Small biology labs seal a few dozen microplates a day before storage or thermal cycling. With hand-held irons, the seal depends on who presses, and on how hard. They need a semi-automated bench heat sealer for microplates. The user sets temperature and time, lays one cut sheet of film on a plate and presses a key. The machine then welds the film to the well rims without further help.

It stands between other instruments at 15 to 30 °C, and one person moves it. Samples get spilt on it, and it is wiped with 70 % ethanol. The hot surface must be out of reach both while a plate is loaded and while it is sealed.

| Need | Target or limit |
|---|---|
| Volume | 1,000 a year |
| Making cost, bought parts included | 800 USD |
| Closed size, width x depth x height | 200 x 420 x 370 mm |
| Bench depth while loading, cord excluded | 600 mm |
| Mass | 12 kg |
| Plates | ANSI/SLAS base 127.76 x 85.48 mm, 96 wells; 10 to 44 mm high, including skirted 0.2 ml PCR plates 16 mm high |
| Sealing temperature | 100 to 180 °C, reached within 5 min |
| Sealing force | at least 250 N, within 20 % for all plate heights, held up to 10 s |
| Hand push on the plate while loading | 20 N without jamming or damage |
| Push of outside moving parts on a trapped finger | 50 N |
| Supply | 115 V, 400 W, IEC 60320 C14 inlet |
| Touchable outer faces | 60 °C |
| Overheating | none after a single fault (IEC 61010-1) |
| Cleaning | surfaces under the plate come off without tools and bear 121 °C steam |

The designer's answer:

## What the plate and the hand ask for

Plate heights spread over 34 mm, yet the force must stay the same. I aim for 320 N, which leaves room above the 250 N limit. The other loads are a 20 N hand on the open drawer and a motor stall if a sensor fails.

## Bringing the plate to the heat

A hinged hot lid is the simplest press, but it is parallel to the plate at one height only. Even with the hinge 300 mm behind the plate, which nearly fills the 420 mm depth, a 34 mm spread tilts the lid by 6.5°. An open-fronted press stays parallel but leaves a 180 °C plate above the user's hands.

So a drawer carries the plate 170 mm out and a platen comes straight down inside. With the drawer out, the nest's tray stands wholly in front of the case. A sheet guard on the drawer then covers the opening in front of the platen. With the drawer in, its own front does so.

## A drawer that steps out of the load path

The plate's centre stands 132 mm ahead of the guides when the drawer is out. On plain guides 40 mm long, a 20 N push makes reactions of 56 and 76 N. At a friction of 0.2 that is 26 N of drag, more than the drive's 25 N. I buy miniature ball rails instead.

The drawer's floor is 2 mm stainless sheet. Under 320 N it would bow by more than 1 mm between the rail posts. The plate's carrier therefore rests on a sprung cradle with four pins. Under the platen it sinks 1 mm until the pins stand on two aluminium beams, and of the press force the rails then feel only the springs' 20 N or so.

A 24-tooth, module 1 pinion drives an acetal rack. The motor runs at 300 N mm, so it pushes with 300 / 12 = 25 N, and with 33 N at its holding torque. A 12-tooth pinion would reach 67 N, over the finger limit. A belt would also work, but needs a second pulley and a tensioner.

## Force from springs and counted steps

A load cell would measure the force directly, but the cell, its amplifier and a calibration on every machine work against the 800 USD aim. I put four springs between the crosshead and the hot stack instead. Each has 1.8 mm wire, an 11.2 mm mean diameter and 6 coils, which gives 12.3 N/mm. Fitted 2.5 mm short they hold 123 N together, and after 4 mm more they give 320 N.

A flag trips a sensor once the springs have given 1 mm, and the controller counts 3 mm more from there. Plate height drops out of the sum. Sleeves stop the springs at 6 mm, or about 420 N.

## Driving the press under a low roof

The screw is Tr10x2. At a friction of 0.15 it needs about 330 N mm for 320 N, more than the motor gives directly. A motor in line would also bring the roof to about 375 mm: the bridge's top is at 304, and bearing, a 25 mm coupling, 40 mm motor and cover follow. So the motor hangs behind the platen and drives through a 2:1 toothed belt.

The screw's lead angle is 4°, below the friction angle of nearly 6° at a friction of 0.1. It holds the dwell by itself.

## The hot stack

The platen is aluminium, 130 x 90 x 14 mm, and covers the 109 x 73 mm well field. It weighs about 0.42 kg. Heating it by 165 K from 15 °C takes 0.42 x 900 x 165 = 62 kJ, or 208 s from two 150 W cartridges before losses. A 25 mm platen would need over 360 s.

Four stainless spacers hold it 4 mm below a mica sheet and an aluminium backing plate. A 240 °C cut-out sits in the heater circuit in case the relay sticks. Non-stick PTFE covers the platen.

## One nest for flat and conical wells

The carrier is a rimmed aluminium tray with about 0.37 mm of play a side around the plate. An aluminium adapter with 96 cones drops into it. PCR wells sink into the cones, and low flat plates stand on its face. Tall flat plates go on the carrier's floor without it. Both parts lift out by hand. Moulded ABS would be cheaper, but it softens in 121 °C steam, so both are aluminium.

## Frame and skin

Side plates, deck and bridge bolt into a closed frame, so the press force never reaches the case. At 320 N the bridge carries 320 x 148 / 4 = 11,800 N mm. Its net section through the bearing and rod holes is 90 x 12 mm, so the stress is 5.5 MPa. Steel would serve too, but these four pieces hold about 670 cm³ and would add 3.5 kg, which breaks the 12 kg limit.

At 1,000 a year, dies for the frame would not pay. Side plates, crosshead and backing plate are laser-cut, then machined where a seat, a fit or a thread is needed. Deck, bridge, platen, carrier and adapter are milled. Cover, base and rear panel are folded steel, with one bend radius and clinch nuts where the sheet is thin. Only the bezel, drawer front, knob and buttons are moulded, which asks for draft and even walls.

Bought parts include two identical steppers, rails, bearings, belt, heaters, supply, relay, fan, display and inlet.

## Order of assembly

1. The deck takes motor, pinion, beams, sensors and drip shield.
2. The drawer is built with rack, posts, rails and cradle.
3. The hot stack and crosshead are joined, then hung on screw and rods under the bridge.
4. Deck, drawer and press go between the side plates. Posts and rack are tightened once the drawer runs freely.
5. The frame goes on the base. Rear panel, bezel, drawer front and the cover with its warning label follow.
6. Carrier and adapter are laid in.

## Check against the brief

| Target | Verdict |
|---|---|
| 1,000 a year | Met: four moulded shapes, the rest without dies of their own |
| Cost | Not costed: parts and labour must be priced against 800 USD before release. Springs instead of a load cell, one stepper type and few moulds serve it |
| Closed size | Met: 178 x 375 x 330 of 200 x 420 x 370 mm, knob and mains switch included |
| Depth while loading | Met: 541 of 600 mm |
| Mass | Met: 10.2 of 12 kg |
| Plates | Tall plates met: a 44 mm deep-well plate on the adapter clears the opening by 4 mm. 10 mm flat plates met: on the adapter they take 39 mm of stroke plus their well recess. PCR plates to be tested in several makes: they take about 45 of the 46 mm stroke |
| Temperature, 5 min | To be tested: 208 s before losses |
| Force | 320 N by calculation; the 20 % spread and the dwell are to be tested |
| 20 N push | Rails at about 50 MPa with the push on a front corner of the plate; to be tested |
| Finger push | Static push met: 33 N from the motor; the magnet that keeps the drawer shut adds about 9 N at the very end, so 42 of 50 N. The moving drawer's impact is still to be worked out |
| Supply | Met: 2 x 150 + 25 = 325 of 400 W, C14 |
| 60 °C faces, single fault | To be tested, after a heat balance at 30 °C with neighbours at the side vents, a stuck relay or a stopped fan |
| Hot surface out of reach | Covered by the guard or the drawer front; gaps of up to about 11 mm remain under the open drawer's floor, to be tested with a test finger |
| Cleaning | Both parts lift out; life of the bare aluminium in steam and of the ABS under ethanol to be tested |

Weak spots still open:
- If the contact flag fails, a motor stall could reach about 1,000 N at low thread friction. The bridge bears that at 17 MPa, but the screw's 608 bearing should take at most a quarter of its 1,370 N static rating as thrust, about 340 N. It needs a thrust bearing.
- The nest gives about 2 mm under a 20 N hand, because it stands on springs. Its pins clear the beams by 1 mm and can catch if the drawer closes under the hand, so the beam ends need ramps.
- On a PCR plate the hot platen passes only 1 mm above the carrier's corner posts. Lower posts or relieved platen corners must widen that.
- The drawer front has no gasket. Whether spills there or at the side vents reach mains parts must be worked out.
- After a power cut the plate stays clamped until power returns, or until someone takes the cover off and turns the large pulley. That bares the hot platen, mains parts and a press that may start when power returns, so an 80 x 40 mm label on the cover's top says: pull the plug and let the platen cool first. A release that works with the cover on, and a restart only by key, must be added.

design.py (build123d, millimetres) builds the pieces and their assembly, and ends with product, the parts list, where each made piece names the folder of its shop programs. Its other words: bodies: what moves as one, the first standing still; joins: how the copies of a body hold; joints: a tree, each at 0 in the pose drawn; stops: copies that meet at the end of a range; couples: gears, screws, belts and cables; springs: their two ends; order: each copy with the way it comes from, and how far; show: about six seconds of the product at work; yearly: how many are made in a year; spec: the ratings, loads, sizes and flows of such a product; harnesses: wires and cables with their ends, holds and runs, cut to length. Part 1 of 3:

FILE: design.py
from functools import cache
from math import acos, cos, degrees, pi, radians, sin, tan

from build123d import *


def grid(xs, ys):
    return [(x, y) for x in xs for y in ys]


def four(x, y, about=(0, 0)):
    return grid((about[0] - x, about[0] + x), (about[1] - y, about[1] + y))


def pair(x, about=(0, 0)):
    return [(about[0] - x, about[1]), (about[0] + x, about[1])]


# Bezel and drawer front
WIDTH, HEIGHT, DEPTH = 178, 330, 371
BEZEL_Y, WALL, DRAFT, CORNER_R, EDGE_R = 52, 3, 1, 16, 5
SKIRT_Z, CHIN = 10, 4.5
BOW_R, BOW_Z, LEAN = 600, 110, 10
MOUTH_W, MOUTH_Z0, MOUTH_Z1, MOUTH_R, MOUTH_Y, MOUTH_DRAFT = 148, 130, 212, 10, 40, 0.6
FRONT_Y, FRONT_WALL, FRONT_GAP, FRONT_SLOPE = 35, 2.5, 0.6, 2
BOSS_X, BOSS_Y, BOSS_ZS = 62, 29, (42, 245)
FRONT_BOSS_Y, FRONT_BOSSES = 20, four(45, 12, (0, 184))

# Control panel, on the leaning face
PANEL = Plane((0, BOW_R * (1 - cos(radians(LEAN))), BOW_Z + BOW_R * sin(radians(LEAN))), (1, 0, 0), (0, -cos(radians(LEAN)), sin(radians(LEAN))))
OVERLAY_H, OVERLAY_R, OVERLAY_T, RECESS = 102, 12, 0.3, 0.5
WINDOW_W, WINDOW_H, WINDOW_V, WINDOW_T, WINDOW_LAP = 71, 36, 68.5, 1.5, 2
KEY_V, KEY_X, KEY_D, KEY_PROUD, KEY_TRAVEL = 23, 39.5, 13.5, 2, 0.3
KEY_FLANGE, KEY_FLOAT, KNOB_HUB, KNOB_SOCKET = (KEY_D + 3.5, 1.2), 0.5, 1.2, 7
KNOB_D, KNOB_TOP, KNOB_TAPER, KNOB_TRAVEL = 24, 15, 3, 0.5
KEYS, HUB_END = pair(KEY_X, (0, KEY_V)), KNOB_TOP - 2 - KNOB_SOCKET
PCB_T, PANEL_PCB, PANEL_PCB_V, PANEL_PCB_DEPTH = 1.6, (104, 86), 54.5, 11.5
PANEL_BOSSES, PILOT = pair(20, (0, KEY_V - 5)) + pair(47, (0, 90)), (2.3, 8.6)
DISPLAY_DEPTH, DISPLAY_PINS_V, PAD, SWITCH_H, PLUNGER_D = 7.5, 22, (50, 30, 4), 12, 3.5

# Case
CASE_W, CASE_TOP, TOP_END, COVER_T = 170, 326, 262, 1
BEND_R, SHEET_T, FOOT_H, BACK_Y, BACK_SLOPE = 2, 1.5, 25, 366, 40
INSIDE_X, BASE_Y, BASE_TOP = CASE_W / 2 - COVER_T, BEZEL_Y + 1, FOOT_H + SHEET_T
KNEE_Z = CASE_TOP - COVER_T - (BACK_Y - TOP_END) * tan(radians(BACK_SLOPE))
SLOPE_L = (BACK_Y - TOP_END) / cos(radians(BACK_SLOPE))
BACK = Plane.XZ.offset(-BACK_Y)
SLOPE = Plane((0, BACK_Y, KNEE_Z), (1, 0, 0), (0, -sin(radians(BACK_SLOPE)), -cos(radians(BACK_SLOPE))))
SEAM_Z, COVER_Y, SHOULDER_Z, LAP, TONGUE_Z, LIP_X, LIP_H = SKIRT_Z + 6, BEZEL_Y + 0.3, CASE_TOP - 4, 8, (14, 300), 72, 10
LEG_Z, JOGGLE, SEAM_STRIP = CASE_TOP - 16, 10, (1.5, 4)
FEET, BACK_SCREWS, DRAINS = grid((-62, 62), (68, 335)), pair(55, (0, SEAM_Z)), grid((-40, 40), (84, 115, 168))
SIDE_SCREWS, FLANGE_SCREWS, FRONT_SCREWS = grid((75, 205, 335), [SEAM_Z]), grid([BACK_Y - 11], (108, 222)), grid([58], (140, 280))
COVER_SCREWS = SIDE_SCREWS + FLANGE_SCREWS + FRONT_SCREWS
VENTS, VENT = grid(range(76, 165, 8), [254]), (3, 36)  # the fan draws its air across the head
COVER_STUD, BASE_STUD, EARTH_STUDS = (220, 70), (-55, 320), grid(range(70, -35, -26), [101])
INLET_AT, INLET_CUT, INLET_PITCH = (48, 62), (27.5, 47.5), 40
SUPPLY_AT, SUPPLY_PITCH, RELAY_AT, RELAY_PITCH = (-39, 66), 55, (52, 140), 47.6
MAIN_AT, MAIN_PCB, MAIN_HOLES, STANDOFF_H = (-31, 165), (96, 100), four(43, 45), 8
FAN_AT, FAN_PITCH, ROCKER_V, LUG_T, WASHER_T = (48, 202), 50, 15, 0.8, 0.5
LABEL, LABEL_Y = (80, 40, 0.2), 160  # on the cover's top, in sight of whoever undoes its screws
RELAY_STUDS = [(RELAY_AT[0], RELAY_AT[1] + s * RELAY_PITCH / 2) for s in (-1, 1)]

# SBS plate and nest (ANSI/SLAS 1 to 4). Plates 9 to 38 high go on the adapter, taller flat ones on the nest's floor.
PLATE_BASE, PLATE_BODY, PLATE_H, WELL_SEAT, WELL_PITCH, WELLS = (127.76, 85.48), (123, 81), 44, 5, 9, (12, 8)
NEST, NEST_Z, POST_H, RIM_H, LEAD_IN, GRIP_GAPS, CORNER_D = (128.5, 86.2), 157, 15, 3, 0.8, (80, 48), 6
CARRIER, ADAPTER, ADAPTER_R, POCKET_DEPTH = (131.5, 96, 6), (110, 74, 14), 7, 2
SEAT_D, TUBE_D, TUBE_TIP, TUBE_CONE = 7, 6, 3.2, 17  # hole for a 0.2 ml PCR well
TUBE_DEPTH = (TUBE_D - TUBE_TIP) / 2 / tan(radians(TUBE_CONE / 2))
POCKET, POCKET_R, CORNERS = (ADAPTER[0] + 0.4, ADAPTER[1] + 0.4), 6.5, four((NEST[0] - CORNER_D) / 2, NEST[1] / 2)
ADAPTER_TOP = NEST_Z - POCKET_DEPTH + ADAPTER[2]
PLATE_TOP = ADAPTER_TOP - WELL_SEAT + PLATE_H

# Drawer, about the middle of the nest
TRAVEL, PRESS_Y, RAIL_X, RAIL_Z = 170, 112, 66.5, 163
RAIL_L, RAIL_START, RAIL_PITCH, RAIL_SCREWS = 235, -74, 20, (-66.5, 93.5)
BLOCK_Y, BLOCK_W, BLOCK_H, BLOCK_TAP, BLOCK_HOLES, BLOCK_SEAT = -38, 20, 10, 3, four(8, 7.5), 2.5  # MGN9H
BLOCK_SCREWS, BLOCK_POCKET, BLOCK_POCKET_R = four(*BLOCK_HOLES[-1], (BLOCK_Y, RAIL_Z)), (48, BLOCK_W + 0.4), 3.5
BLOCK_POCKET_RISE = (BLOCK_POCKET[1] - BLOCK_W) / 2
TRAY_Z, TRAY_T, TRAY_END, BAR, RAIL_POST_H, MAGNET, MAGNET_Z = 141, 2, 160, 12, 25, (10, 3), 152
TRAY_TOP, RAIL_POSTS = TRAY_Z + TRAY_T, grid((BAR / 2 - RAIL_X, RAIL_X - BAR / 2), RAIL_SCREWS)
GUARD_Y, GUARD_SCREWS = MOUTH_Y + 3 + TRAVEL - PRESS_Y, pair(28, (0, 64))
PINS, PIN_D, PIN_SEAT, SPIGOT, CRADLE_T, SINK = four(38, 42), 5, 4, (3.9, 4), 3, 1
SOCKETS, SOCKET_DEPTH = {4.1: PINS[::3], 5: PINS[1:3]}, 4.5  # two locate the carrier, two are clear
MODULE, TEETH, RACK_W, RACK_T, RACK_TEETH, RACK_SCREWS = 1, 24, 12, 8, 60, (-20, 51, 140)
PITCH_R, DRIVE_Y, VANE_L, VANE_Z = MODULE * TEETH / 2, -28, 16, 132
VANE_X, RACK_SCREW_X = 60, PITCH_R + RACK_W / 2
BACKLASH, HUB, PINION_L, RACK_START = 0.1, (15, 7), 14, TRAVEL - (RACK_TEETH - 3.5) * pi * MODULE
RACK_HOLES = [(RACK_SCREW_X - PITCH_R, y - DRIVE_Y) for y in RACK_SCREWS]
CRADLE_Z = NEST_Z - CARRIER[2] - CRADLE_T
CARRIER_SPRING = (0.6, 8, 2.5, 8.5, CRADLE_Z - TRAY_TOP)  # wire, outside, coils, free, fitted
PIN_CLIP, JOURNAL_CLIP, ROD_CLIP = (4, 9, 0.7), (6, 12, 0.7), (8, 16, 1)  # DIN 6799

# Load frame, about the press axis
FRAME_X, SIDE_T, SIDE_Y = RAIL_X + BLOCK_H - BLOCK_SEAT, 5, (-66, 82)
DECK_Z, BRIDGE_Z, SLAB_T, BRIDGE_T, DECK_L, BRIDGE_L = 114, 292, 10, 12, 110, 128
DECK_BOLTS, BRIDGE_BOLTS, TIE_YS, TIE_SCREW_X = (-49, 0, 49), (-50, 0, 50), (-15, 72), 50
BEAM_L, BEAM_SCREWS, BOLT_HEAD, STOP_H, BRACKET_REACH, END_TAP = 100, four(PINS[-1][0], 25), 10, 8, 29, 9
DECK_TOP, BRIDGE_TOP = DECK_Z + SLAB_T, BRIDGE_Z + BRIDGE_T
SHIELD_END, SHIELD_TOP, SHIELD_FALL, SHIELD_SCREWS = TRAY_END + MAGNET[1] + 0.5 + COVER_T, 192, 2, pair(30, (0, DECK_Z + SLAB_T / 2))
PAN, PARTITION = Plane((0, DECK_L / 2, DECK_Z - 3)).rotated((SHIELD_FALL, 0, 0)), Plane.XZ.offset(-SHIELD_END)
LOOM_AT, LOOM_D, CLAMP_T, CLAMP_REACH = (55, 184), 4, 1.2, 9
CLAMP_SCREW, TIE_BRIDGES = (LOOM_AT[0] - CLAMP_REACH, LOOM_AT[1]), {"mains": (55, 132), "cover": (30, 132), "head": (-55, 184)}
PIN_TIP = DECK_TOP + BAR + SINK - CRADLE_Z
MOTOR_PITCH, MOTOR_PILOT, MOTOR_TAP, SLOT, SHAFT_SEAL_W = 31, 22, 4.5, 2, 7  # NEMA 17 face
SENSOR_PITCH, SENSOR_BEAM = 19, 10
DRAWER_SENSORS = pair(VANE_X, (0, DRIVE_Y))
STOPS = [(s * VANE_X, DRIVE_Y - s * (VANE_L + BOLT_HEAD) / 2) for s in (-1, 1)]

# Press
PLATEN, PLATEN_Z, STROKE, OVERRUN, FLOAT, BOLT_HOLE = (130, 90, 14), 213, 46, 1, 6, 6.3  # a skirted PCR plate, sunk in the adapter, takes a stroke of 45
SPACER, SPACER_H, INSULATOR_T, BACKING_T, SPRING_L, PLATEN_TAP = (4.3, 10), 4, 3, 6, 30, 8.5
FORCE_SPRING, SLEEVE = (1.8, 13, 6, SPRING_L + 2.5, SPRING_L), (8, 0.8)  # four give 120 N at rest and 320 N after 4 mm
PLATEN_TOP = PLATEN_Z + PLATEN[2]
BACKING_Z = PLATEN_TOP + SPACER_H + INSULATOR_T
BACKING_TOP = BACKING_Z + BACKING_T
CROSS_Z = BACKING_TOP + SPRING_L
CROSS_TOP = CROSS_Z + SLAB_T
PLATEN_SCREWS, SPRINGS, HEATER_X, HEATER_D, HEATER_Z = four(57, 36), four(50, 18), 32, 8, PLATEN_Z + PLATEN[2] / 2
CUTOUT_AT, CUTOUT_PITCH, PROBE_AT, BOND_AT, TAIL_X, TIE_Y = (HEATER_X, 37), 24, (-13, 14), (12, 37), 55, 80
HEATER_END, HEATER_SCREWS = PLATEN[1] / 2 + 4, pair(HEATER_X, (0, -34))
RODS, ROD_D, ROD_SEAT, BUSH_D, BUSH_L, BUSH_TIGHT = [(0, -55), (0, 55)], 10, 8, 14, 24, 0.04
BUSH_COLLAR = (16, (BUSH_L - SLAB_T) / 2)
BUSH_Z = CROSS_Z - BUSH_COLLAR[1]
ROD_END, ROD_NECK, ROD_TOP = BUSH_Z - STROKE - 3.5, (4.6, BRIDGE_T - 1, BRIDGE_T + 1), BRIDGE_T + 10
SCREW_D, LEAD, SCREW_END, JOURNAL_D, JOURNAL_L, COLLAR_D, COLLAR_T = 10, 2, BACKING_Z - 2, 8, 32, 11, 2  # Tr10x2, ending within the insulator
THREAD_DEPTH, RELIEF, FLAT, FLAT_Z, JOURNAL_FITS = 1.25, (7.4, 4), 0.5, 20, (0.005, -0.02)  # k5 in the bearings, free in the pulley
BEARING_D, BEARING_W, BEARING_FLANGE, BEARING_SEAT = 22, 7, 1.5, 21.99  # F608 in a light press fit
JOURNAL_Z, CLIP_Z = BRIDGE_Z - BEARING_FLANGE, BRIDGE_TOP + BEARING_FLANGE
GROOVE_TOP = CLIP_Z - JOURNAL_Z + JOURNAL_CLIP[2]
NUT_TOP = JOURNAL_Z - COLLAR_T - OVERRUN
NUT_D, NUT_SPIGOT, NUT_FLANGE, NUT_SCREWS = 16, 5, (30, NUT_TOP - CROSS_TOP), pair(11.5)
PULLEY_TEETH, BELT_SPAN, BELT_Z, PULLEY_SCREW = (20, 40), 89.8, CLIP_Z + 5.5, -8  # GT2, 240 long
MOTOR_AT, MOTOR_Z, MOTOR_PLATE, MOTOR_PLATE_BOLTS = (0, BELT_SPAN), BRIDGE_Z - TRAY_T, (54, 68), pair(19, RODS[1])  # behind the platen's heat
FLAG_X, CONTACT_Y, HOME_Y, FLAG_SCREWS = -26, 20, 36, [(-36, 18), (-36, 36)]

PITCH, CLEAR = {3: 0.5, 4: 0.7, 5: 0.8, 6: 1}, {3: 3.4, 4: 4.5}
CLINCH_HOLE, TIGHT, PLAY, EDGE = {3: 4.2, 4: 5.4}, 0.03, 0.1, 0.5
UP, DOWN = (Align.CENTER, Align.CENTER, Align.MIN), (Align.CENTER, Align.CENTER, Align.MAX)
CENTRE, CUT = [(0, 0)], Mode.SUBTRACT


# Features
def rod(d, z0, z1, at=CENTRE, on=Plane.XY, mode=Mode.ADD):
    with Locations(on.offset(z0)), Locations(*at):
        Cylinder(d / 2, z1 - z0, align=UP, mode=mode)


def bore(d, z0, z1, at=CENTRE, on=Plane.XY):
    rod(d, z0, z1, at, on, CUT)


def cone(d0, d1, z0, z1, at=CENTRE, on=Plane.XY, mode=Mode.ADD):
    with Locations(on.offset(z0)), Locations(*at):
        Cone(d0 / 2, d1 / 2, z1 - z0, align=UP, mode=mode)


def block(w, l, z0, z1, at=CENTRE, on=Plane.XY, r=0, mode=Mode.ADD):
    with BuildSketch(on.offset(z0)) as outline, Locations(*at):
        RectangleRounded(w, l, r) if r else Rectangle(w, l)
    extrude(outline.sketch, z1 - z0, dir=on.z_dir, mode=mode)


def slots(w, length, z0, z1, at, on=Plane.XY, turn=0):
    with BuildSketch(on.offset(z0)) as outline, Locations(*at):
        SlotOverall(length, w, rotation=turn)
    extrude(outline.sketch, z1 - z0, dir=on.z_dir, mode=CUT)


def tap(d, face, depth, at, on=Plane.XY):
    """Blind threads from a face, drilled three pitches deeper; a negative depth goes up."""
    bore(d, *sorted((face, face - depth)), at, on)
    bore(d - PITCH[d], *sorted((face, face - depth - 3 * PITCH[d] * depth / abs(depth))), at, on)


def tap_ends(ys, z):
    """M4 threads in both faces that meet the side plates."""
    for s in (-1, 1):
        tap(4, s * FRAME_X, s * END_TAP, grid(ys, [z]), Plane.YZ)


def folded(points, t, on, z0, z1):
    """Sheet bent along a line of corners; the metal lies to the left of the line."""
    with BuildSketch(on.offset(z0)) as section:
        with BuildLine():
            Polyline(*points)
            offset(amount=t, side=Side.LEFT, kind=Kind.INTERSECTION)
        make_face()
        for before, corner, after in zip(points, points[1:], points[2:]):
            left = (Vector(corner) - Vector(before)).cross(Vector(after) - Vector(corner)).Z > 0
            fillet(section.vertices().sort_by_distance(corner)[1], BEND_R + t * (not left))
            fillet(section.vertices().sort_by_distance(corner)[0], BEND_R + t * left)
    extrude(section.sketch, z1 - z0, dir=on.z_dir)


# Mouldings
@cache
def behind_face(inset):
    """All that lies behind the bowed, leaning front."""
    with BuildPart() as p:
        with BuildSketch(Plane.YZ):
            with BuildLine():
                bow = CenterArc((BOW_R, BOW_Z), BOW_R - inset, 180 - LEAN, 2.3 * LEAN)
                lean = PolarLine(bow @ 0, 140, 90 - LEAN)
                Polyline(lean @ 1, (100, (lean @ 1).Y), (100, (bow @ 1).Y), bow @ 1)
            make_face()
        extrude(amount=WIDTH, both=True)
    return p.part


@cache
def bezel_body(inset):
    x, z0, z1 = WIDTH / 2 - inset, SKIRT_Z - 1 + inset, HEIGHT - inset
    with BuildPart() as p:
        with BuildSketch(Plane.XZ.offset(-BEZEL_Y)) as rim:
            with BuildLine():
                Polyline((x, z0), (x, z1), (-x, z1), (-x, z0))
                ThreePointArc((-x, z0), (0, z0 - CHIN), (x, z0))
            make_face()
            fillet(rim.vertices().group_by(Axis.Y)[-1], CORNER_R - inset)
        extrude(amount=BEZEL_Y + 5, taper=DRAFT)
        add(behind_face(inset), mode=Mode.INTERSECT)
        fillet([e for e in p.edges() if e.bounding_box().max.Y < BEZEL_Y - 5 and e.center().Z > 2 * SKIRT_Z], EDGE_R - inset)
    return p.part


@cache
def mouth(grow):
    """The drawer's opening, widening toward the front."""
    with BuildPart() as p:
        with BuildSketch(Plane.XZ.offset(-MOUTH_Y)):
            add(mouth_outline(grow))
        extrude(amount=MOUTH_Y + 5, taper=-MOUTH_DRAFT)
    return p.part


def mouth_outline(grow, taller=0):
    with BuildSketch() as s:
        with Locations((0, MOUTH_Z0 - grow)):
            Rectangle(MOUTH_W + 2 * grow, MOUTH_Z1 - MOUTH_Z0 + 2 * grow + taller, align=(Align.CENTER, Align.MIN))
        fillet(s.vertices().group_by(Axis.Y)[0], MOUTH_R + grow)
    return s.sketch


def overlay_outline(grow, start):
    with BuildSketch(PANEL.offset(-RECESS)) as s:
        with Locations((0, start)):
            Rectangle(MOUTH_W + 2 * grow, OVERLAY_H + grow - start, align=(Align.CENTER, Align.MIN))
        fillet(s.vertices().group_by(Axis.Y)[-1], OVERLAY_R + grow)
    return s.sketch


def insert_bosses(at, y):
    """Cored bosses for M3 inserts, from their ends at y to the front."""
    on = Plane.XZ.offset(-y)
    with BuildPart() as p:
        cone(8, 8 + 0.022 * y, 0, y, at, on)
        bore(4, 0, 6, at, on)
        cone(3.8, 3.8 - 0.022 * y, 6, y, at, on, CUT)
    return p.part


def bezel_moulding():
    with BuildPart() as inside:
        add([mouth(WALL - 0.5), insert_bosses(grid((-BOSS_X, BOSS_X), BOSS_ZS), BOSS_Y)])
        for boss in PANEL_BOSSES:  # solid, to be drilled square to the panel; the overlay hides their sinks
            end = PANEL.from_local_coords((*boss, -PANEL_PCB_DEPTH))
            cone(6.4, 6.7, -1, PANEL_PCB_DEPTH, on=Plane(end + (0, 0, 0.7), z_dir=(0, -1, 0)))
        bore(9, -PANEL_PCB_DEPTH - 2, -PANEL_PCB_DEPTH, PANEL_BOSSES, PANEL)
        add(bezel_body(WALL / 2), mode=Mode.INTERSECT)
    with BuildPart() as p:
        add(bezel_body(0))
        add(bezel_body(WALL), mode=CUT)
        add(inside.part)
        add(mouth(0), mode=CUT)
        extrude(overlay_outline(0, -3), 2, dir=(0, -1, 0), mode=CUT)
        with BuildSketch(PANEL.offset(-RECESS - WINDOW_T)), Locations((0, WINDOW_V)):
            RectangleRounded(WINDOW_W + 2 * WINDOW_LAP + 0.6, WINDOW_H + 2 * WINDOW_LAP + 1, 2)
        extrude(amount=3, dir=(0, -1, 0), mode=CUT)
        with BuildSketch(PANEL.offset(-(WALL + RECESS) / 2)):
            with Locations((0, WINDOW_V)):
                RectangleRounded(WINDOW_W + 1, WINDOW_H + 1, 1.5)
            with Locations(*KEYS, (0, KEY_V)):
                Circle(KEY_D / 2 + 0.4)
        extrude(amount=WALL, dir=(0, -1, 0), both=True, mode=CUT)
    return p.part


def make_bezel():
    with BuildPart() as p:
        add(bezel_moulding())
        bore(PILOT[0], -PANEL_PCB_DEPTH, PILOT[1] - PANEL_PCB_DEPTH, PANEL_BOSSES, PANEL)
    return p.part


@cache
def front_body(inset):
    top = Plane((0, FRONT_Y, MOUTH_Z1 - FRONT_GAP - inset)).rotated((FRONT_SLOPE, 0, 0))
    with BuildPart() as p:
        with BuildSketch(Plane.XZ.offset(-FRONT_Y)):
            add(mouth_outline(-FRONT_GAP - inset, 5))
        extrude(amount=FRONT_Y + 5, taper=MOUTH_DRAFT)
        add(behind_face(inset), mode=Mode.INTERSECT)
        split(bisect_by=top, keep=Keep.BOTTOM)
        fillet([e for e in p.edges() if e.center().Y < FRONT_Y - 1], 1)
    return p.part


def make_drawer_front():
    with BuildPart() as p:
        add(front_body(0))
        add(front_body(FRONT_WALL), mode=CUT)
        add(insert_bosses(FRONT_BOSSES, FRONT_BOSS_Y) & behind_face(1))
    return p.part


def make_knob():
    with BuildPart() as p:
        with BuildSketch(Plane.XY.offset(1)):
            Circle(KNOB_D / 2)
        extrude(amount=KNOB_TOP - 1, taper=KNOB_TAPER)
        fillet(p.edges().sort_by(Axis.Z)[-1], 1.2)
        with BuildSketch(Plane.XY.offset(1)):
            Circle(KNOB_D / 2 - 2)
        extrude(amount=KNOB_TOP - 3, taper=KNOB_TAPER, mode=CUT)
        fillet(p.edges(Select.LAST).sort_by(Axis.Z)[-1], 0.8)
        for grow, taper, mode in ((KNOB_HUB, -DRAFT, Mode.ADD), (0, MOUTH_DRAFT, CUT)):  # hub and socket for the 6 x 4.5 D-shaft
            with BuildSketch(Plane.XY.offset(HUB_END)):
                Circle(3 + grow)
                with Locations((0, 3 + grow)):
                    Rectangle(9, 3, mode=CUT)
            extrude(amount=KNOB_SOCKET, taper=taper, mode=mode)
        with BuildSketch(Plane.XY.offset(HUB_END)):  # slit, so that the ring closes the hub on the shaft
            Rectangle(10, 1)
        extrude(amount=5, taper=DRAFT, mode=CUT)
    return p.part


def make_button():
    flange, ceiling = -WALL - KEY_FLOAT, SWITCH_H - PANEL_PCB_DEPTH  # clear of the bezel, so that no tolerance holds the switch down
    with BuildPart() as p:
        cone(KEY_D, KEY_D - 0.2, flange, KEY_PROUD)
        fillet(p.edges().sort_by(Axis.Z)[-1], 1)
        rod(KEY_FLANGE[0], flange - KEY_FLANGE[1], flange)
        cone(KEY_D - 3, KEY_D - 3.2, flange - KEY_FLANGE[1], ceiling, mode=CUT)
        fillet(p.edges(Select.LAST).sort_by(Axis.Z)[-1], 0.6)
        cone(PLUNGER_D + 1.7, PLUNGER_D + 1.8, ceiling - 4, ceiling)  # socket that grips the switch's plunger
        cone(PLUNGER_D, PLUNGER_D - 0.08, ceiling - 4, ceiling, mode=CUT)
    return p.part


# Cut from soft sheet
def make_overlay():
    with BuildPart() as p:
        extrude(PANEL.to_local_coords(overlay_outline(-0.4, -1.5)), OVERLAY_T)
        block(WINDOW_W, WINDOW_H, -1, 1, [(0, WINDOW_V)], r=1.5, mode=CUT)
        bore(KEY_D + 1.3, -1, 1, KEYS + [(0, KEY_V)])
    return p.part


def make_slab(w, l, t, r=2):
    with BuildPart() as p:
        block(w, l, 0, t, r=r)
    return p.part


def make_window():
    return make_slab(WINDOW_W + 2 * WINDOW_LAP, WINDOW_H + 2 * WINDOW_LAP, WINDOW_T)


def make_display_pad():
    return make_slab(*PAD)


def head_openings(t):
    """What insulator and backing plate share: room for lead screw, probe, cut-out, earth lug and the key to the heaters' set screws."""
    bore(SCREW_D + 4, 0, t)
    bore(CLEAR[4], 0, t, PLATEN_SCREWS)
    bore(6, 0, t, HEATER_SCREWS)
    bore(12, 0, t, [PROBE_AT])
    block(43, 40, 0, t, [(27.5, CUTOUT_AT[1] + 10)], r=2, mode=CUT)


def make_insulator():
    with BuildPart() as p:
        block(*PLATEN[:2], 0, INSULATOR_T, r=4)
        head_openings(INSULATOR_T)
        bore(6, 0, INSULATOR_T, SPRINGS)
    return p.part


# Sheet metal
def side_outline():
    """A side wall with its vents; the tongue in front goes into the bezel."""
    ridge = BACK_Y - (SHOULDER_Z - KNEE_Z) / tan(radians(BACK_SLOPE))
    with BuildSketch(Plane.YZ) as s:
        Polygon((COVER_Y, SKIRT_Z), (BACK_Y, SKIRT_Z), (BACK_Y, KNEE_Z), (ridge, SHOULDER_Z), (COVER_Y, SHOULDER_Z), align=None)
        with Locations((COVER_Y - LAP, TONGUE_Z[0])):
            Rectangle(LAP, TONGUE_Z[1] - TONGUE_Z[0], align=Align.MIN)
        with Locations(*VENTS):
            SlotOverall(VENT[1], VENT[0], rotation=90, mode=CUT)
        with Locations(*COVER_SCREWS):
            Circle(1.8, mode=CUT)
    return s.sketch


def make_cover():
    x, front = CASE_W / 2, COVER_Y - LAP
    with BuildPart() as p:
        folded([(x, LEG_Z), (x, CASE_TOP), (-x, CASE_TOP), (-x, LEG_Z)], COVER_T, Plane.XZ, -TOP_END, -COVER_Y)
        folded([(COVER_Y + LAP, CASE_TOP), (front, CASE_TOP), (front, CASE_TOP - LIP_H)], COVER_T, Plane.YZ, -LIP_X, LIP_X)  # tongue under the bezel's roof
        extrude(Pos(INSIDE_X, 0) * side_outline(), COVER_T, dir=(1, 0, 0))
        bore(4, 0, x, [COVER_STUD], Plane.YZ)
    return p.part


def make_cover_side():  # the brake's ram can't clear two long legs, so the left one is joggled under the top's and spot-welded
    x, z = -CASE_W / 2, LEG_Z - 0.5
    with BuildPart() as p:
        folded([(-INSIDE_X, SHOULDER_Z), (-INSIDE_X, z), (x, z - COVER_T / tan(radians(JOGGLE))), (x, SKIRT_Z)], COVER_T, Plane.XZ, -DEPTH, 0)
        extrude(side_outline(), WIDTH, dir=(-1, 0, 0), mode=Mode.INTERSECT)
    return p.part


def make_base():
    x, y0, y1, relief = INSIDE_X, BASE_Y, BACK_Y - SHEET_T, BEND_R + SHEET_T + 1
    with BuildPart() as p:
        folded([(x, SKIRT_Z), (x, BASE_TOP), (-x, BASE_TOP), (-x, SKIRT_Z)], SHEET_T, Plane.XZ, relief - y1, -y0 - relief)
        folded([(y1, SKIRT_Z), (y1, BASE_TOP), (y0, BASE_TOP), (y0, SKIRT_Z)], SHEET_T, Plane.YZ, relief - x, x - relief)
        bore(CLINCH_HOLE[4], FOOT_H, BASE_TOP, FEET)
        bore(4, FOOT_H, BASE_TOP, [BASE_STUD])
        slots(*VENT, FOOT_H, BASE_TOP, DRAINS)
        bore(CLEAR[4], FOOT_H, BASE_TOP, grid((-TIE_SCREW_X, TIE_SCREW_X), [PRESS_Y + y for y in TIE_YS]))
        bore(CLINCH_HOLE[3], -x, x, SIDE_SCREWS, Plane.YZ)
        bore(CLINCH_HOLE[3], 0, 2 * SHEET_T, BACK_SCREWS, BACK)
    return p.part


def make_rear_panel():
    x, top, t, flange_z = INSIDE_X, CASE_TOP - COVER_T, SHEET_T, (BASE_TOP + 4, KNEE_Z - 8)
    with BuildPart() as p:
        folded([(BACK_Y, SKIRT_Z), (BACK_Y, KNEE_Z), (TOP_END, top), (TOP_END - 14, top)], t, Plane.YZ, 0.3 - x, x - 0.3)
        block(2 * (BEND_R + 1), 36, 0, 20, pair(x, (0, SLOPE_L + 15)), SLOPE, mode=CUT)  # the lip clears the cover's bends
        block(2 * COVER_T + 0.6, 80, 0, t, [(-x, SLOPE_L)], SLOPE, mode=CUT)  # and its joggle
        block(2 * (BEND_R + t + 1), flange_z[1] - flange_z[0] + 4, 0, t, pair(x, (0, sum(flange_z) / 2)), BACK, mode=CUT)
        folded([(x, BACK_Y - 18), (x, BACK_Y), (-x, BACK_Y), (-x, BACK_Y - 18)], t, Plane.XY, *flange_z)
        bore(CLINCH_HOLE[3], -x, x, FLANGE_SCREWS, Plane.YZ)
        block(*INLET_CUT, 0, t, [INLET_AT], BACK, 1, CUT)  # IEC 60320 C14 inlet module
        bore(CLINCH_HOLE[3], 0, t, pair(INLET_PITCH / 2, INLET_AT) + four(*MAIN_HOLES[-1], MAIN_AT), BACK)
        bore(CLEAR[3], 0, t, BACK_SCREWS + pair(SUPPLY_PITCH / 2, SUPPLY_AT), BACK)
        bore(4, 0, t, RELAY_STUDS + EARTH_STUDS, BACK)
        bore(5.2, 0, t, four(FAN_PITCH / 2, FAN_PITCH / 2, FAN_AT), BACK)
        for u in range(-24, 25, 6):
            slots(VENT[0], round(2 * (27**2 - u**2) ** 0.5), 0, t, [(FAN_AT[0] + u, FAN_AT[1])], BACK, 90)
    return p.part


def make_carriage():
    z, t, front = TRAY_Z, TRAY_T, FRONT_BOSS_Y - PRESS_Y
    floor, vane = VANE_X - 6, VANE_X + t / 2
    with BuildPart() as p:
        folded([(front, MOUTH_Z1 - 8), (front, z), (TRAY_END, z), (TRAY_END, MAGNET_Z + 6)], t, Plane.YZ, -floor, floor)
        block(2 * RAIL_X + 3, 20, z, TRAY_TOP, grid([0], RAIL_SCREWS), r=3)
        for line, y in (([(0, TRAY_TOP), (-vane, TRAY_TOP), (-vane, VANE_Z)], DRIVE_Y), ([(vane, VANE_Z), (vane, TRAY_TOP), (0, TRAY_TOP)], DRIVE_Y + TRAVEL)):
            folded(line, t, Plane.XZ, -y - VANE_L / 2, -y + VANE_L / 2)  # vanes: each cuts a sensor, then meets a stop post
        bore(PIN_D + 0.4, z, TRAY_TOP, PINS)
        bore(3, z, TRAY_TOP, GUARD_SCREWS)
        slots(CLEAR[4], CLEAR[4] + SLOT, z, TRAY_TOP, RAIL_POSTS)  # the rails take their spacing from the frame
        slots(CLEAR[3], CLEAR[3] + SLOT, z, TRAY_TOP, grid([RACK_SCREW_X], RACK_SCREWS))  # to set the mesh
        bore(3.6, -front - t, -front, FRONT_BOSSES, Plane.XZ)
    return p.part


def make_guard():
    """Shuts the mouth in front of the hot platen while the drawer is out."""
    x, waist, top = RAIL_X - BAR - 1.5, RAIL_Z + BLOCK_W / 2 + 2, MOUTH_Z1 - 2
    with BuildPart() as p:
        folded([(GUARD_SCREWS[0][1] - 8, TRAY_TOP), (GUARD_Y, TRAY_TOP), (GUARD_Y, top)], COVER_T, Plane.YZ, -x, x)
        block(MOUTH_W - 4, top - waist, -GUARD_Y, COVER_T - GUARD_Y, [(0, (top + waist) / 2)], Plane.XZ, 3)
        bore(CLEAR[3], TRAY_TOP, TRAY_TOP + COVER_T, GUARD_SCREWS)
    return p.part


def make_drip_shield():
    """A pan that drains forward to the slots in the base; its back wall parts the drawer's room from the mains parts."""
    x, lip, (_, y, z) = FRAME_X - 3, 12, PAN.origin
    length = SHIELD_END - y
    with BuildPart() as p:
        folded([(y, z + lip), (y, z), (SHIELD_END, z + length * tan(radians(SHIELD_FALL))), (SHIELD_END, SHIELD_TOP)], COVER_T, Plane.YZ, 4 - x, x - 4)
        folded([(-x, lip), (-x, 0), (x, 0), (x, lip)], COVER_T, Plane(PAN.origin, PAN.x_dir, -PAN.y_dir), 4 - length, -5)
        block(60, 10, -1, 2 * lip, pair(x), PAN, mode=CUT)  # outlets
        bore(CLEAR[3], -y - COVER_T, -y, SHIELD_SCREWS, Plane.XZ)
        bore(CLINCH_HOLE[3], 0, COVER_T, [CLAMP_SCREW], PARTITION)
        slots(2.5, 7, 0, COVER_T, [slot for at in TIE_BRIDGES.values() for slot in pair(3.5, at)], PARTITION, 90)
    return p.part


def make_motor_plate():
    with BuildPart() as p:
        block(*MOTOR_PLATE, 0, TRAY_T, [(0, RODS[1][1] - 10 + MOTOR_PLATE[1] / 2)], r=4)
        bore(ROD_D + 2, 0, TRAY_T, RODS[1:])
        bore(CLEAR[4], 0, TRAY_T, MOTOR_PLATE_BOLTS)
        for d, at in ((MOTOR_PILOT + 0.5, [MOTOR_AT]), (CLEAR[3], motor_holes(MOTOR_AT))):  # slots tension the belt
            slots(d, d + SLOT, 0, TRAY_T, at, turn=90)
    return p.part


def make_bracket():
    x = FRAME_X - BOSS_X
    with BuildPart() as p:
        folded([(-6, 0), (x, 0), (x, BRACKET_REACH + 7)], TRAY_T, Plane.XY, -9, 9)
        bore(3.6, -TRAY_T, 0, on=Plane.XZ)
        bore(CLINCH_HOLE[4], 0, x, [(BRACKET_REACH, 0)], Plane.YZ)
    return p.part


def make_flag():
    """The tall blade marks home, the short one that the springs begin to give."""
    x = FLAG_X + 0.5
    with BuildPart() as p:
        folded([(x - 16, 0), (x, 0), (x, 14)], COVER_T, Plane.XZ, -HOME_Y - 5, -CONTACT_Y + 7)
        block(COVER_T, 8, 14, SPRING_L - SENSOR_BEAM - 1, [(FLAG_X, CONTACT_Y)])
        block(COVER_T, 10, 14, BRIDGE_Z - BACKING_TOP - SENSOR_BEAM + 0.5, [(FLAG_X, HOME_Y)])
        bore(CLEAR[3], 0, COVER_T, FLAG_SCREWS)
    return p.part


# Frame
def make_side_plate(side=1):
    on, length, middle = Plane.YZ, SIDE_Y[1] - SIDE_Y[0], sum(SIDE_Y) / 2
    with BuildPart() as p:
        block(length, BRIDGE_TOP + 3 - BASE_TOP, 0, SIDE_T, [(middle, (BRIDGE_TOP + 3 + BASE_TOP) / 2)], on, 3)
        block(length - 44, 56, 0, SIDE_T, grid([middle], (78, 242)), on, 10, CUT)
        bore(CLEAR[4], 0, SIDE_T, frame_bolts() + bracket_bolts(), on)
        block(*BLOCK_POCKET, 0, BLOCK_SEAT, [(BLOCK_Y, RAIL_Z + BLOCK_POCKET_RISE)], on.offset((SIDE_T - BLOCK_SEAT) * (side < 0)), BLOCK_POCKET_R, CUT)  # its lower edge holds the rail block level
        bore(CLEAR[3], 0, SIDE_T, BLOCK_SCREWS, on)
        bore(CLINCH_HOLE[3], 0, SIDE_T, [(y - PRESS_Y, z) for y, z in FRONT_SCREWS], on)
    return p.part


def make_left_side_plate():
    return make_side_plate(-1)


def frame_bolts():
    return grid(TIE_YS, [BASE_TOP + BAR / 2]) + grid(DECK_BOLTS, [DECK_Z + SLAB_T / 2]) + grid(BRIDGE_BOLTS, [BRIDGE_Z + BRIDGE_T / 2])


def bracket_bolts():
    return grid([BOSS_Y + BRACKET_REACH - PRESS_Y], BOSS_ZS)


def make_tie_bar():
    with BuildPart() as p:
        block(2 * FRAME_X, BAR, 0, BAR)
        tap_ends([0], BAR / 2)
        bore(4, 0, BAR, pair(TIE_SCREW_X))
    return p.part


def make_load_beam():
    with BuildPart() as p:
        block(BAR, BEAM_L, 0, BAR)
        bore(4, 0, BAR, [(0, y) for _, y in BEAM_SCREWS[:2]])
    return p.part


def motor_holes(at):
    return four(MOTOR_PITCH / 2, MOTOR_PITCH / 2, at)


def sensor_holes(*sensors):
    return [hole for at in sensors for hole in pair(SENSOR_PITCH / 2, at)]


def make_deck():
    with BuildPart() as p:
        block(2 * FRAME_X, DECK_L, 0, SLAB_T, r=2)
        bore(MOTOR_PILOT, 0, SLAB_T, [(0, DRIVE_Y)])
        bore(CLEAR[3], 0, SLAB_T, motor_holes((0, DRIVE_Y)))
        bore(CLEAR[4], 0, SLAB_T, BEAM_SCREWS)
        bore(3, 0, SLAB_T, sensor_holes(*DRAWER_SENSORS))
        tap(3, -DECK_L / 2, -END_TAP, [(x, z - DECK_Z) for x, z in SHIELD_SCREWS], Plane.XZ)
        bore(5, 0, SLAB_T, STOPS)
        tap_ends(DECK_BOLTS, SLAB_T / 2)
    return p.part


def make_bridge():
    with BuildPart() as p:
        block(2 * FRAME_X, BRIDGE_L, 0, BRIDGE_T, r=2)
        bore(BEARING_SEAT, 0, BRIDGE_T)
        bore(ROD_SEAT, 0, BRIDGE_T, RODS)
        bore(4, 0, BRIDGE_T, MOTOR_PLATE_BOLTS)
        bore(3, 0, BRIDGE_T, sensor_holes((FLAG_X, HOME_Y)))
        tap_ends(BRIDGE_BOLTS, BRIDGE_T / 2)
    return p.part


# Drawer
def make_rail_post():
    with BuildPart() as p:
        block(BAR, BAR, 0, RAIL_POST_H)
        tap(4, 0, -END_TAP, CENTRE)
        bore(3, -BAR / 2, BAR / 2, [(0, RAIL_Z - TRAY_TOP)], Plane.YZ)
    return p.part


def make_cradle():
    x, y = PINS[-1]
    with BuildPart() as p:
        block(2 * x + BAR, 2 * y + BAR, 0, CRADLE_T, r=4)
        block(2 * x - BAR, 2 * y - BAR, 0, CRADLE_T, r=6, mode=CUT)
        bore(PIN_SEAT, 0, CRADLE_T, PINS)
    return p.part


def nest_outline():
    with BuildSketch() as s:
        Rectangle(*NEST)  # SBS nest
        with Locations(*CORNERS):  # corners relieved
            Circle(CORNER_D / 2)
    return s.sketch


def make_carrier():
    """A rimmed tray that keeps what is spilt, and lifts off its pins to be washed."""
    w, l, t = CARRIER
    with BuildPart() as p:
        block(w, l, -t, POST_H, r=3)
        extrude(nest_outline(), POST_H, mode=CUT)
        chamfer(p.faces().sort_by(Axis.Z)[-1].inner_wires()[0].edges(), LEAD_IN)
        block(w, GRIP_GAPS[1], RIM_H, POST_H, mode=CUT)  # sides open to fingers or a gripper
        block(GRIP_GAPS[0], l, RIM_H, POST_H, mode=CUT)
        block(*POCKET, -POCKET_DEPTH, 0, r=POCKET_R, mode=CUT)
        for d, at in SOCKETS.items():
            bore(d, -t, SOCKET_DEPTH - t, at)
    return p.part


def make_adapter():
    """PCR wells sit in the cones, deep wells in their mouths, and flat plates on the face."""
    w, l, t = ADAPTER
    with BuildPart() as seat:
        rod(TUBE_TIP, -t, 0)
        cone(TUBE_TIP, TUBE_D, -TUBE_DEPTH, 0)
        cone(0, SEAT_D, -SEAT_D / 2, 0)
    with BuildPart() as p:
        block(w, l, -t, 0, r=ADAPTER_R)
        chamfer(p.faces().filter_by(Axis.Z).edges(), EDGE)
        with GridLocations(WELL_PITCH, WELL_PITCH, *WELLS):  # ANSI/SLAS 4
            add(seat.part, mode=CUT)
    return p.part


def make_carrier_pin():
    with BuildPart() as p:
        rod(PIN_D, PIN_TIP, 0)
        rod(PIN_SEAT + TIGHT, 0, CRADLE_T)
        rod(SPIGOT[0], CRADLE_T, CRADLE_T + SPIGOT[1])
        chamfer(ends(p), EDGE)
        clip_groove(PIN_D, PIN_CLIP, TRAY_Z - CRADLE_Z)
    return p.part


def ends(p):
    rims = p.edges().filter_by(GeomType.CIRCLE).group_by(Axis.Z)
    return [rims[k].sort_by(SortBy.RADIUS)[-1] for k in (0, -1)]


def clip_groove(d, clip, top):
    groove, _, t = clip
    bore(d, top - t - 0.1, top)
    rod(groove, top - t - 0.1, top)


def make_rack():
    pitch, flank = pi * MODULE, tan(radians(20))
    half = pitch / 4 + BACKLASH / 2
    with BuildPart() as p:
        with BuildSketch():
            with Locations((-MODULE, RACK_START)):
                Rectangle(RACK_W, RACK_TEETH * pitch, align=Align.MIN)
            with Locations(*[(0, RACK_START + (k + 0.5) * pitch) for k in range(RACK_TEETH)]):
                Polygon(*[(x * MODULE, s * (half - x * MODULE * flank)) for x, s in ((-1, -1), (1.25, -1), (1.25, 1), (-1, 1))], align=None, mode=CUT)
        extrude(amount=RACK_T)
        bore(3, 0, RACK_T, RACK_HOLES)
    return p.part


def make_pinion():
    base, root, tip = PITCH_R * cos(radians(20)), PITCH_R - 1.25 * MODULE, PITCH_R + MODULE
    start = (pi * MODULE / 2 - BACKLASH) / (2 * PITCH_R) + tan(radians(20)) - radians(20)
    radii = [base + (tip - base) * (k / 5) ** 2 for k in range(6)]
    flank = [Vector(r, 0).rotate(Axis.Z, degrees(start - tan(acos(base / r)) + acos(base / r))) for r in radii]
    with BuildSketch() as tooth:
        with BuildLine():
            Spline(*flank)
            Polyline(flank[0], flank[0] * 0.8, (0, 0))
            RadiusArc(flank[-1], (tip, 0), tip)
            mirror(about=Plane.XZ)
        make_face()
    with BuildPart() as p:
        with BuildSketch(Plane.XY.offset(HUB[1])):
            Circle(root)
            with PolarLocations(0, TEETH):
                add(tooth.sketch)
        extrude(amount=PINION_L - HUB[1])
        rod(HUB[0], 0, HUB[1])
        bore(5, 0, PINION_L)
        bore(3, 0, HUB[0], [(0, HUB[1] / 2)], Plane.XZ)
    return p.part


# Press
def make_platen():
    w, l, t = PLATEN
    with BuildPart() as p:
        block(w, l, -t, 0, r=4)
        bore(HEATER_D, -l / 2, l / 2, pair(HEATER_X, (0, -t / 2)), Plane.XZ)
        bore(3, -t / 2, 0, HEATER_SCREWS)
        tap(4, 0, PLATEN_TAP, PLATEN_SCREWS + [PROBE_AT, BOND_AT])
        tap(3, 0, PLATEN_TAP, pair(CUTOUT_PITCH / 2, CUTOUT_AT))
    return p.part


def make_ring(bore_d, d, length):
    with BuildPart() as p:
        rod(d, 0, length)
        bore(bore_d, 0, length)
    return p.part


def make_spacer():
    return make_ring(*SPACER, SPACER_H)


def make_stop_sleeve():
    return make_ring(SLEEVE[0] - 2 * SLEEVE[1], SLEEVE[0], SPRING_L - FLOAT)


def make_bush():
    with BuildPart() as p:
        rod(BUSH_D + BUSH_TIGHT, 0, BUSH_L)
        rod(BUSH_COLLAR[0], 0, BUSH_COLLAR[1])
        chamfer(ends(p), EDGE)
        bore(ROD_D, 0, BUSH_L)
    return p.part


def make_spring(wire, outer, coils, free, fitted):
    return make_ring(outer - 2 * wire, outer, fitted)


def make_force_spring():
    return make_spring(*FORCE_SPRING)


def make_carrier_spring():
    return make_spring(*CARRIER_SPRING)


def make_backing_plate():
    with BuildPart() as p:
        block(*PLATEN[:2], 0, BACKING_T, r=4)
        head_openings(BACKING_T)
        bore(5, 0, BACKING_T, SPRINGS)
        bore(3, 0, BACKING_T, FLAG_SCREWS)
    return p.part


def make_crosshead():
    with BuildPart() as p:
        with BuildSketch() as cross:
            Rectangle(2 * SPRINGS[-1][0] + 18, 2 * SPRINGS[-1][1] + 20)
            Rectangle(BUSH_D + 8, 2 * RODS[-1][1] + BUSH_D + 8)
            with Locations(*pair(TAIL_X)):  # tails that the wires are tied to
                Rectangle(8, TIE_Y + 6, align=(Align.CENTER, Align.MIN))
            fillet(cross.vertices(), 3.5)
        extrude(amount=SLAB_T)
        bore(NUT_D + 0.5, 0, SLAB_T)
        bore(BUSH_D, 0, SLAB_T, RODS)
        bore(BOLT_HOLE, 0, SLAB_T, SPRINGS)  # loose, so that the platen can rock parallel to the plate
        bore(3, 0, SLAB_T, NUT_SCREWS + sensor_holes((FLAG_X, CONTACT_Y)))
    return p.part


def make_lead_nut():
    with BuildPart() as p:
        rod(NUT_D, -NUT_SPIGOT, 0)
        rod(NUT_FLANGE[0], 0, NUT_FLANGE[1])
        chamfer(ends(p), EDGE)
        bore(SCREW_D, -NUT_SPIGOT, NUT_FLANGE[1])
        bore(CLEAR[3], 0, NUT_FLANGE[1], NUT_SCREWS)
    return p.part


def make_lead_screw():
    with BuildPart() as p:
        rod(SCREW_D, SCREW_END - JOURNAL_Z, -COLLAR_T - RELIEF[1])
        rod(RELIEF[0], -COLLAR_T - RELIEF[1], -COLLAR_T)
        rod(COLLAR_D, -COLLAR_T, 0)
        rod(JOURNAL_D + JOURNAL_FITS[0], 0, GROOVE_TOP)
        rod(JOURNAL_D + JOURNAL_FITS[1], GROOVE_TOP, JOURNAL_L)
        chamfer(ends(p), 2 * EDGE)
        clip_groove(COLLAR_D, JOURNAL_CLIP, GROOVE_TOP)  # the head hangs on this clip
        block(JOURNAL_D, 2 * FLAT, FLAT_Z, JOURNAL_L, [(0, -JOURNAL_D / 2)], mode=CUT)
    return p.part


def make_guide_rod():
    with BuildPart() as p:
        rod(ROD_D - PLAY, ROD_END - BRIDGE_Z, 0)
        rod(ROD_SEAT - PLAY / 5, 0, ROD_NECK[1])
        rod(*ROD_NECK)
        rod(6, ROD_NECK[2], ROD_TOP)
        chamfer(ends(p), EDGE)
        clip_groove(ROD_D, ROD_CLIP, BUSH_Z - STROKE - BRIDGE_Z)
    return p.part


# Boards
def make_main_board():
    with BuildPart() as p:
        block(*MAIN_PCB, 0, PCB_T)
        bore(3.2, 0, PCB_T, MAIN_HOLES)
    return p.part


def make_panel_board():
    with BuildPart() as p:
        block(*PANEL_PCB, 0, PCB_T, [(0, PANEL_PCB_V)])
        bore(3.2, 0, PCB_T, PANEL_BOSSES)
        block(2.8, 1.5, 0, PCB_T, grid([0], (KEY_V - 5.6, KEY_V + 5.6)), r=0.7, mode=CUT)  # the encoder's lugs
    return p.part


# Standard parts
HEADS = {"ISO4762": {3: (5.5, 3, 2.5), 4: (7, 4, 3)}, "ISO7380": {3: (5.7, 1.65, 2), 4: (7.6, 2.2, 2.5)}, "ISO4026": {3: (3, 0, 1.5)}, "TAPPING": {2.9: (5.5, 2.4, 0), 4.8: (9.1, 4, 0)}}


def hexagon(flats, z0, z1, mode=Mode.ADD):
    with BuildSketch(Plane.XY.offset(z0)) as s:
        RegularPolygon(flats / 2, 6, major_radius=False)
    extrude(s.sketch, z1 - z0, mode=mode)


@cache
def make_screw(name):
    standard, size = name.split()
    d, length = map(float, size.lstrip("M").split("x"))
    head, high, key = HEADS[standard][d]
    with BuildPart() as p:
        rod(d, -length, 0)
        chamfer(ends(p)[0], 0.12 * d)
        if high:
            rod(head, 0, high)
            fillet(ends(p)[1], high * {"ISO4762": 0.1, "ISO7380": 0.85, "TAPPING": 0.5}[standard])
        if key:
            hexagon(key, high - 0.6 * key, high, CUT)
        else:
            block(d, d / 4, high / 2, high, mode=CUT)
            block(d / 4, d, high / 2, high, mode=CUT)
    return p.part


def make_nut(d, flats, high, collar=0):
    with BuildPart() as p:
        hexagon(flats, 0, high)
        rod(0.9 * flats, 0, high + collar)
        bore(d, 0, high + collar)
    return p.part


def make_clinch_nut(d, body, high):
    with BuildPart() as p:
        rod(body, 0, high)
        rod(CLINCH_HOLE[d], -0.9, 0)
        bore(d, -1, high)
    return p.part


def make_clip(groove, outside, t):
    with BuildPart() as p:
        add(make_ring(groove, outside, t))
        block(outside, 0.85 * groove, 0, t, [(outside / 2, 0)], mode=CUT)
    return p.part


def make_knob_ring():
    hub = 6 + 2 * KNOB_HUB
    with BuildPart() as p:
        add(make_ring(hub, hub + 0.8, 2.5))
        block(1, hub, 0, 2.5, [(0, hub / 2)], mode=CUT)
    return p.part


def make_steps(*steps):
    """A plain round part, from (diameter, from, to)."""
    with BuildPart() as p:
        for step in steps:
            rod(*step)
    return p.part


def make_shoulder_bolt(grip):
    with BuildPart() as p:
        add(make_steps((5, -9.5, 0), (6, 0, grip), (BOLT_HEAD, grip, grip + 4.5)))
        hexagon(3, grip + 2, grip + 4.5, CUT)
    return p.part


# Bought units
def make_motor():
    with BuildPart() as p:
        block(42.3, 42.3, -40, 0)
        chamfer(p.edges().filter_by(Axis.Z), 4)
        rod(MOTOR_PILOT - 0.04, 0, 2)
        block(16, 6, -39, -31, [(0, 24)])
        bore(5.1, -30, 2)
        bore(3, -MOTOR_TAP, 0, motor_holes((0, 0)))
    return p.part


def make_motor_shaft():
    with BuildPart() as p:
        rod(5, -29.9, 24)
        block(5, 1, 9, 24, [(0, -2.5)], mode=CUT)
    return p.part


def pulley_d(teeth):
    return 2 * teeth / pi - 0.5


def make_pulley(teeth, shaft, hub):
    with BuildPart() as p:
        add(make_steps((hub, -11.5, -4.5), (pulley_d(teeth) + 4, -4.5, -3.5), (pulley_d(teeth), -3.5, 3.5), (pulley_d(teeth) + 4, 3.5, 4.5)))
        bore(shaft, -11.5, 4.5)
        bore(3, 0, hub, [(0, PULLEY_SCREW)], Plane.XZ)
    return p.part


def make_belt():
    small, large = (pulley_d(teeth) / 2 for teeth in PULLEY_TEETH)
    wrap = degrees(acos((large - small) / BELT_SPAN))
    with BuildPart() as p:
        with BuildSketch():
            for t, mode in ((1.2, Mode.ADD), (0, CUT)):
                with BuildLine():
                    a, b = CenterArc((0, 0), large + t, wrap, 360 - 2 * wrap), CenterArc((BELT_SPAN, 0), small + t, -wrap, 2 * wrap)
                    Line(a @ 1, b @ 0)
                    Line(b @ 1, a @ 0)
                make_face(mode=mode)
        extrude(amount=3, both=True)
    return p.part


def make_outer_ring():
    with BuildPart() as p:
        add(make_steps((BEARING_D + 3, 0, BEARING_FLANGE), (BEARING_D, 0, BEARING_W)))
        bore(12.6, 0, BEARING_W)
    return p.part


def make_rail():
    holes = [(0, RAIL_START + 7.5 + k * RAIL_PITCH) for k in range(RAIL_L // RAIL_PITCH + 1)]
    with BuildPart() as p:
        block(9, RAIL_L, 0, 6.5, [(0, RAIL_START + RAIL_L / 2)])
        block(1.6, 2 * RAIL_L, 3.8, 5.4, pair(4.5), mode=CUT)
        bore(3.5, 0, 3, holes)
        bore(6, 3, 6.5, holes)
    return p.part


def make_rail_block():
    with BuildPart() as p:
        block(20, 40, 2, BLOCK_H)
        block(9.06, 40, 2, 6.53, mode=CUT)
        block(1.54, 40, 3.83, 5.37, pair(4.5))
        bore(3, BLOCK_H - BLOCK_TAP, BLOCK_H, [(z, y) for y, z in BLOCK_HOLES])
    return p.part


def make_sensor():
    with BuildPart() as p:
        block(25, 6.4, 0, 3, r=3)
        block(4, 6.4, 3, 13, pair(4))
        bore(3.2, 0, 3, sensor_holes((0, 0)))
    return p.part


def make_cutout():
    with BuildPart() as p:
        rod(16, 0, 12)
        block(30, 7, 0, 0.5, r=3)
        block(4.8, 12, 11, 11.8, pair(4.5, (0, 9)))
        bore(3.2, 0, 1, pair(CUTOUT_PITCH / 2))
    return p.part


def make_probe():
    with BuildPart() as p:
        rod(4, -6, 16)
        hexagon(7, 0, 4)
    return p.part

def make_inlet():
    with BuildPart() as p:
        block(48, 58, -2.5, 0, r=8)
        block(INLET_CUT[0] - 0.5, INLET_CUT[1] - 0.5, 0, 20, r=1)
        block(4.8, 0.8, 20, 27, grid((-9, 0, 9), [-10]))
        with BuildSketch(Plane.XY.offset(-2.5)) as socket:  # IEC 60320 C14
            with Locations((0, -13)):
                Rectangle(24.5, 16.5)
            chamfer(socket.vertices().group_by(Axis.Y)[-1], 4.5)
        extrude(amount=17, mode=CUT)
        block(2, 4, 2.5, 14.5, pair(7, (0, -15)))
        block(2, 4, -0.5, 14.5, [(0, -11)])
        block(22, 7, -3.2, -2.5, [(0, 1)], r=1)  # fuse drawer
        block(17, 11, -2.5, 6, [(0, ROCKER_V)], mode=CUT)
        bore(2.1, -ROCKER_V - 7, 7 - ROCKER_V, on=Plane.XZ)
        bore(CLEAR[3], -2.5, 0, pair(INLET_PITCH / 2))
    return p.part


def make_rocker():
    with BuildPart() as p:
        with BuildSketch(Plane.XZ):
            Polygon((-7, 2), (-7, -2.5), (0, -3), (6.5, -5), (7, 2), align=None)
        extrude(amount=5.3, both=True)
        rod(2, -6.9, 6.9, on=Plane.XZ)
    return p.part


def make_supply():
    with BuildPart() as p:
        block(78, 51, 0, 28, r=1)
        block(14, 42, 3, 17, [(46, 0)])
        bore(3, 0, 5, pair(SUPPLY_PITCH / 2))
    return p.part


def make_relay():
    ears = grid([0], (-RELAY_PITCH / 2, RELAY_PITCH / 2))
    with BuildPart() as p:
        block(45, 58, 0, 23, r=2)
        block(13, 13, 3, 23, ears, mode=CUT)
        bore(CLEAR[4], 0, 3, ears)
    return p.part


def make_fan():
    with BuildPart() as p:
        block(60, 60, 0, 15, r=4)
        bore(57, 0, 15)
        rod(26, 0, 14)
        block(58, 3, 0, 2)
        with Locations((0, 0, 8)), PolarLocations(19, 7):
            Box(16, 14, 1, rotation=(35, 0, 0))
        bore(4.3, 0, 15, four(FAN_PITCH / 2, FAN_PITCH / 2))
    return p.part


def make_tie_mount():
    with BuildPart() as p:
        block(13, 13, 0, 1.2, r=1)
        block(4, 9, 1.2, 4.2)
        block(4, 5, 1.2, 3, mode=CUT)
    return p.part


def make_seam_strip():
    t, w = SEAM_STRIP
    with BuildPart() as p:
        with BuildSketch(Plane.XZ.offset(-BEZEL_Y)):
            for inset, mode in ((WALL, Mode.ADD), (WALL + t, CUT)):
                RectangleRounded(WIDTH - 2 * inset, 2 * (HEIGHT - inset), CORNER_R - inset, mode=mode)
        extrude(amount=w)
        split(bisect_by=Plane.XY.offset(TONGUE_Z[0]))
    return p.part


def make_cable_clamp():
    r = LOOM_D / 2 + CLAMP_T
    with BuildPart() as p:
        block(CLAMP_REACH + 4.5, 9, 0, 2 * CLAMP_T, [(-(CLAMP_REACH + 4.5) / 2, 0)])
        rod(2 * r, -4.5, 4.5, [(0, r)], Plane.XZ)
        bore(LOOM_D, -4.5, 4.5, [(0, r)], Plane.XZ)
        bore(CLEAR[3], 0, 2 * CLAMP_T, [(-CLAMP_REACH, 0)])
    return p.part


def make_display():
    with BuildPart() as p:
        block(82, 48, 0, 1.2, r=1)
        block(73, 42, 1.2, 3.3)
        block(10.2, 2.5, -PAD[2], 0, [(0, DISPLAY_PINS_V)])
    return p.part
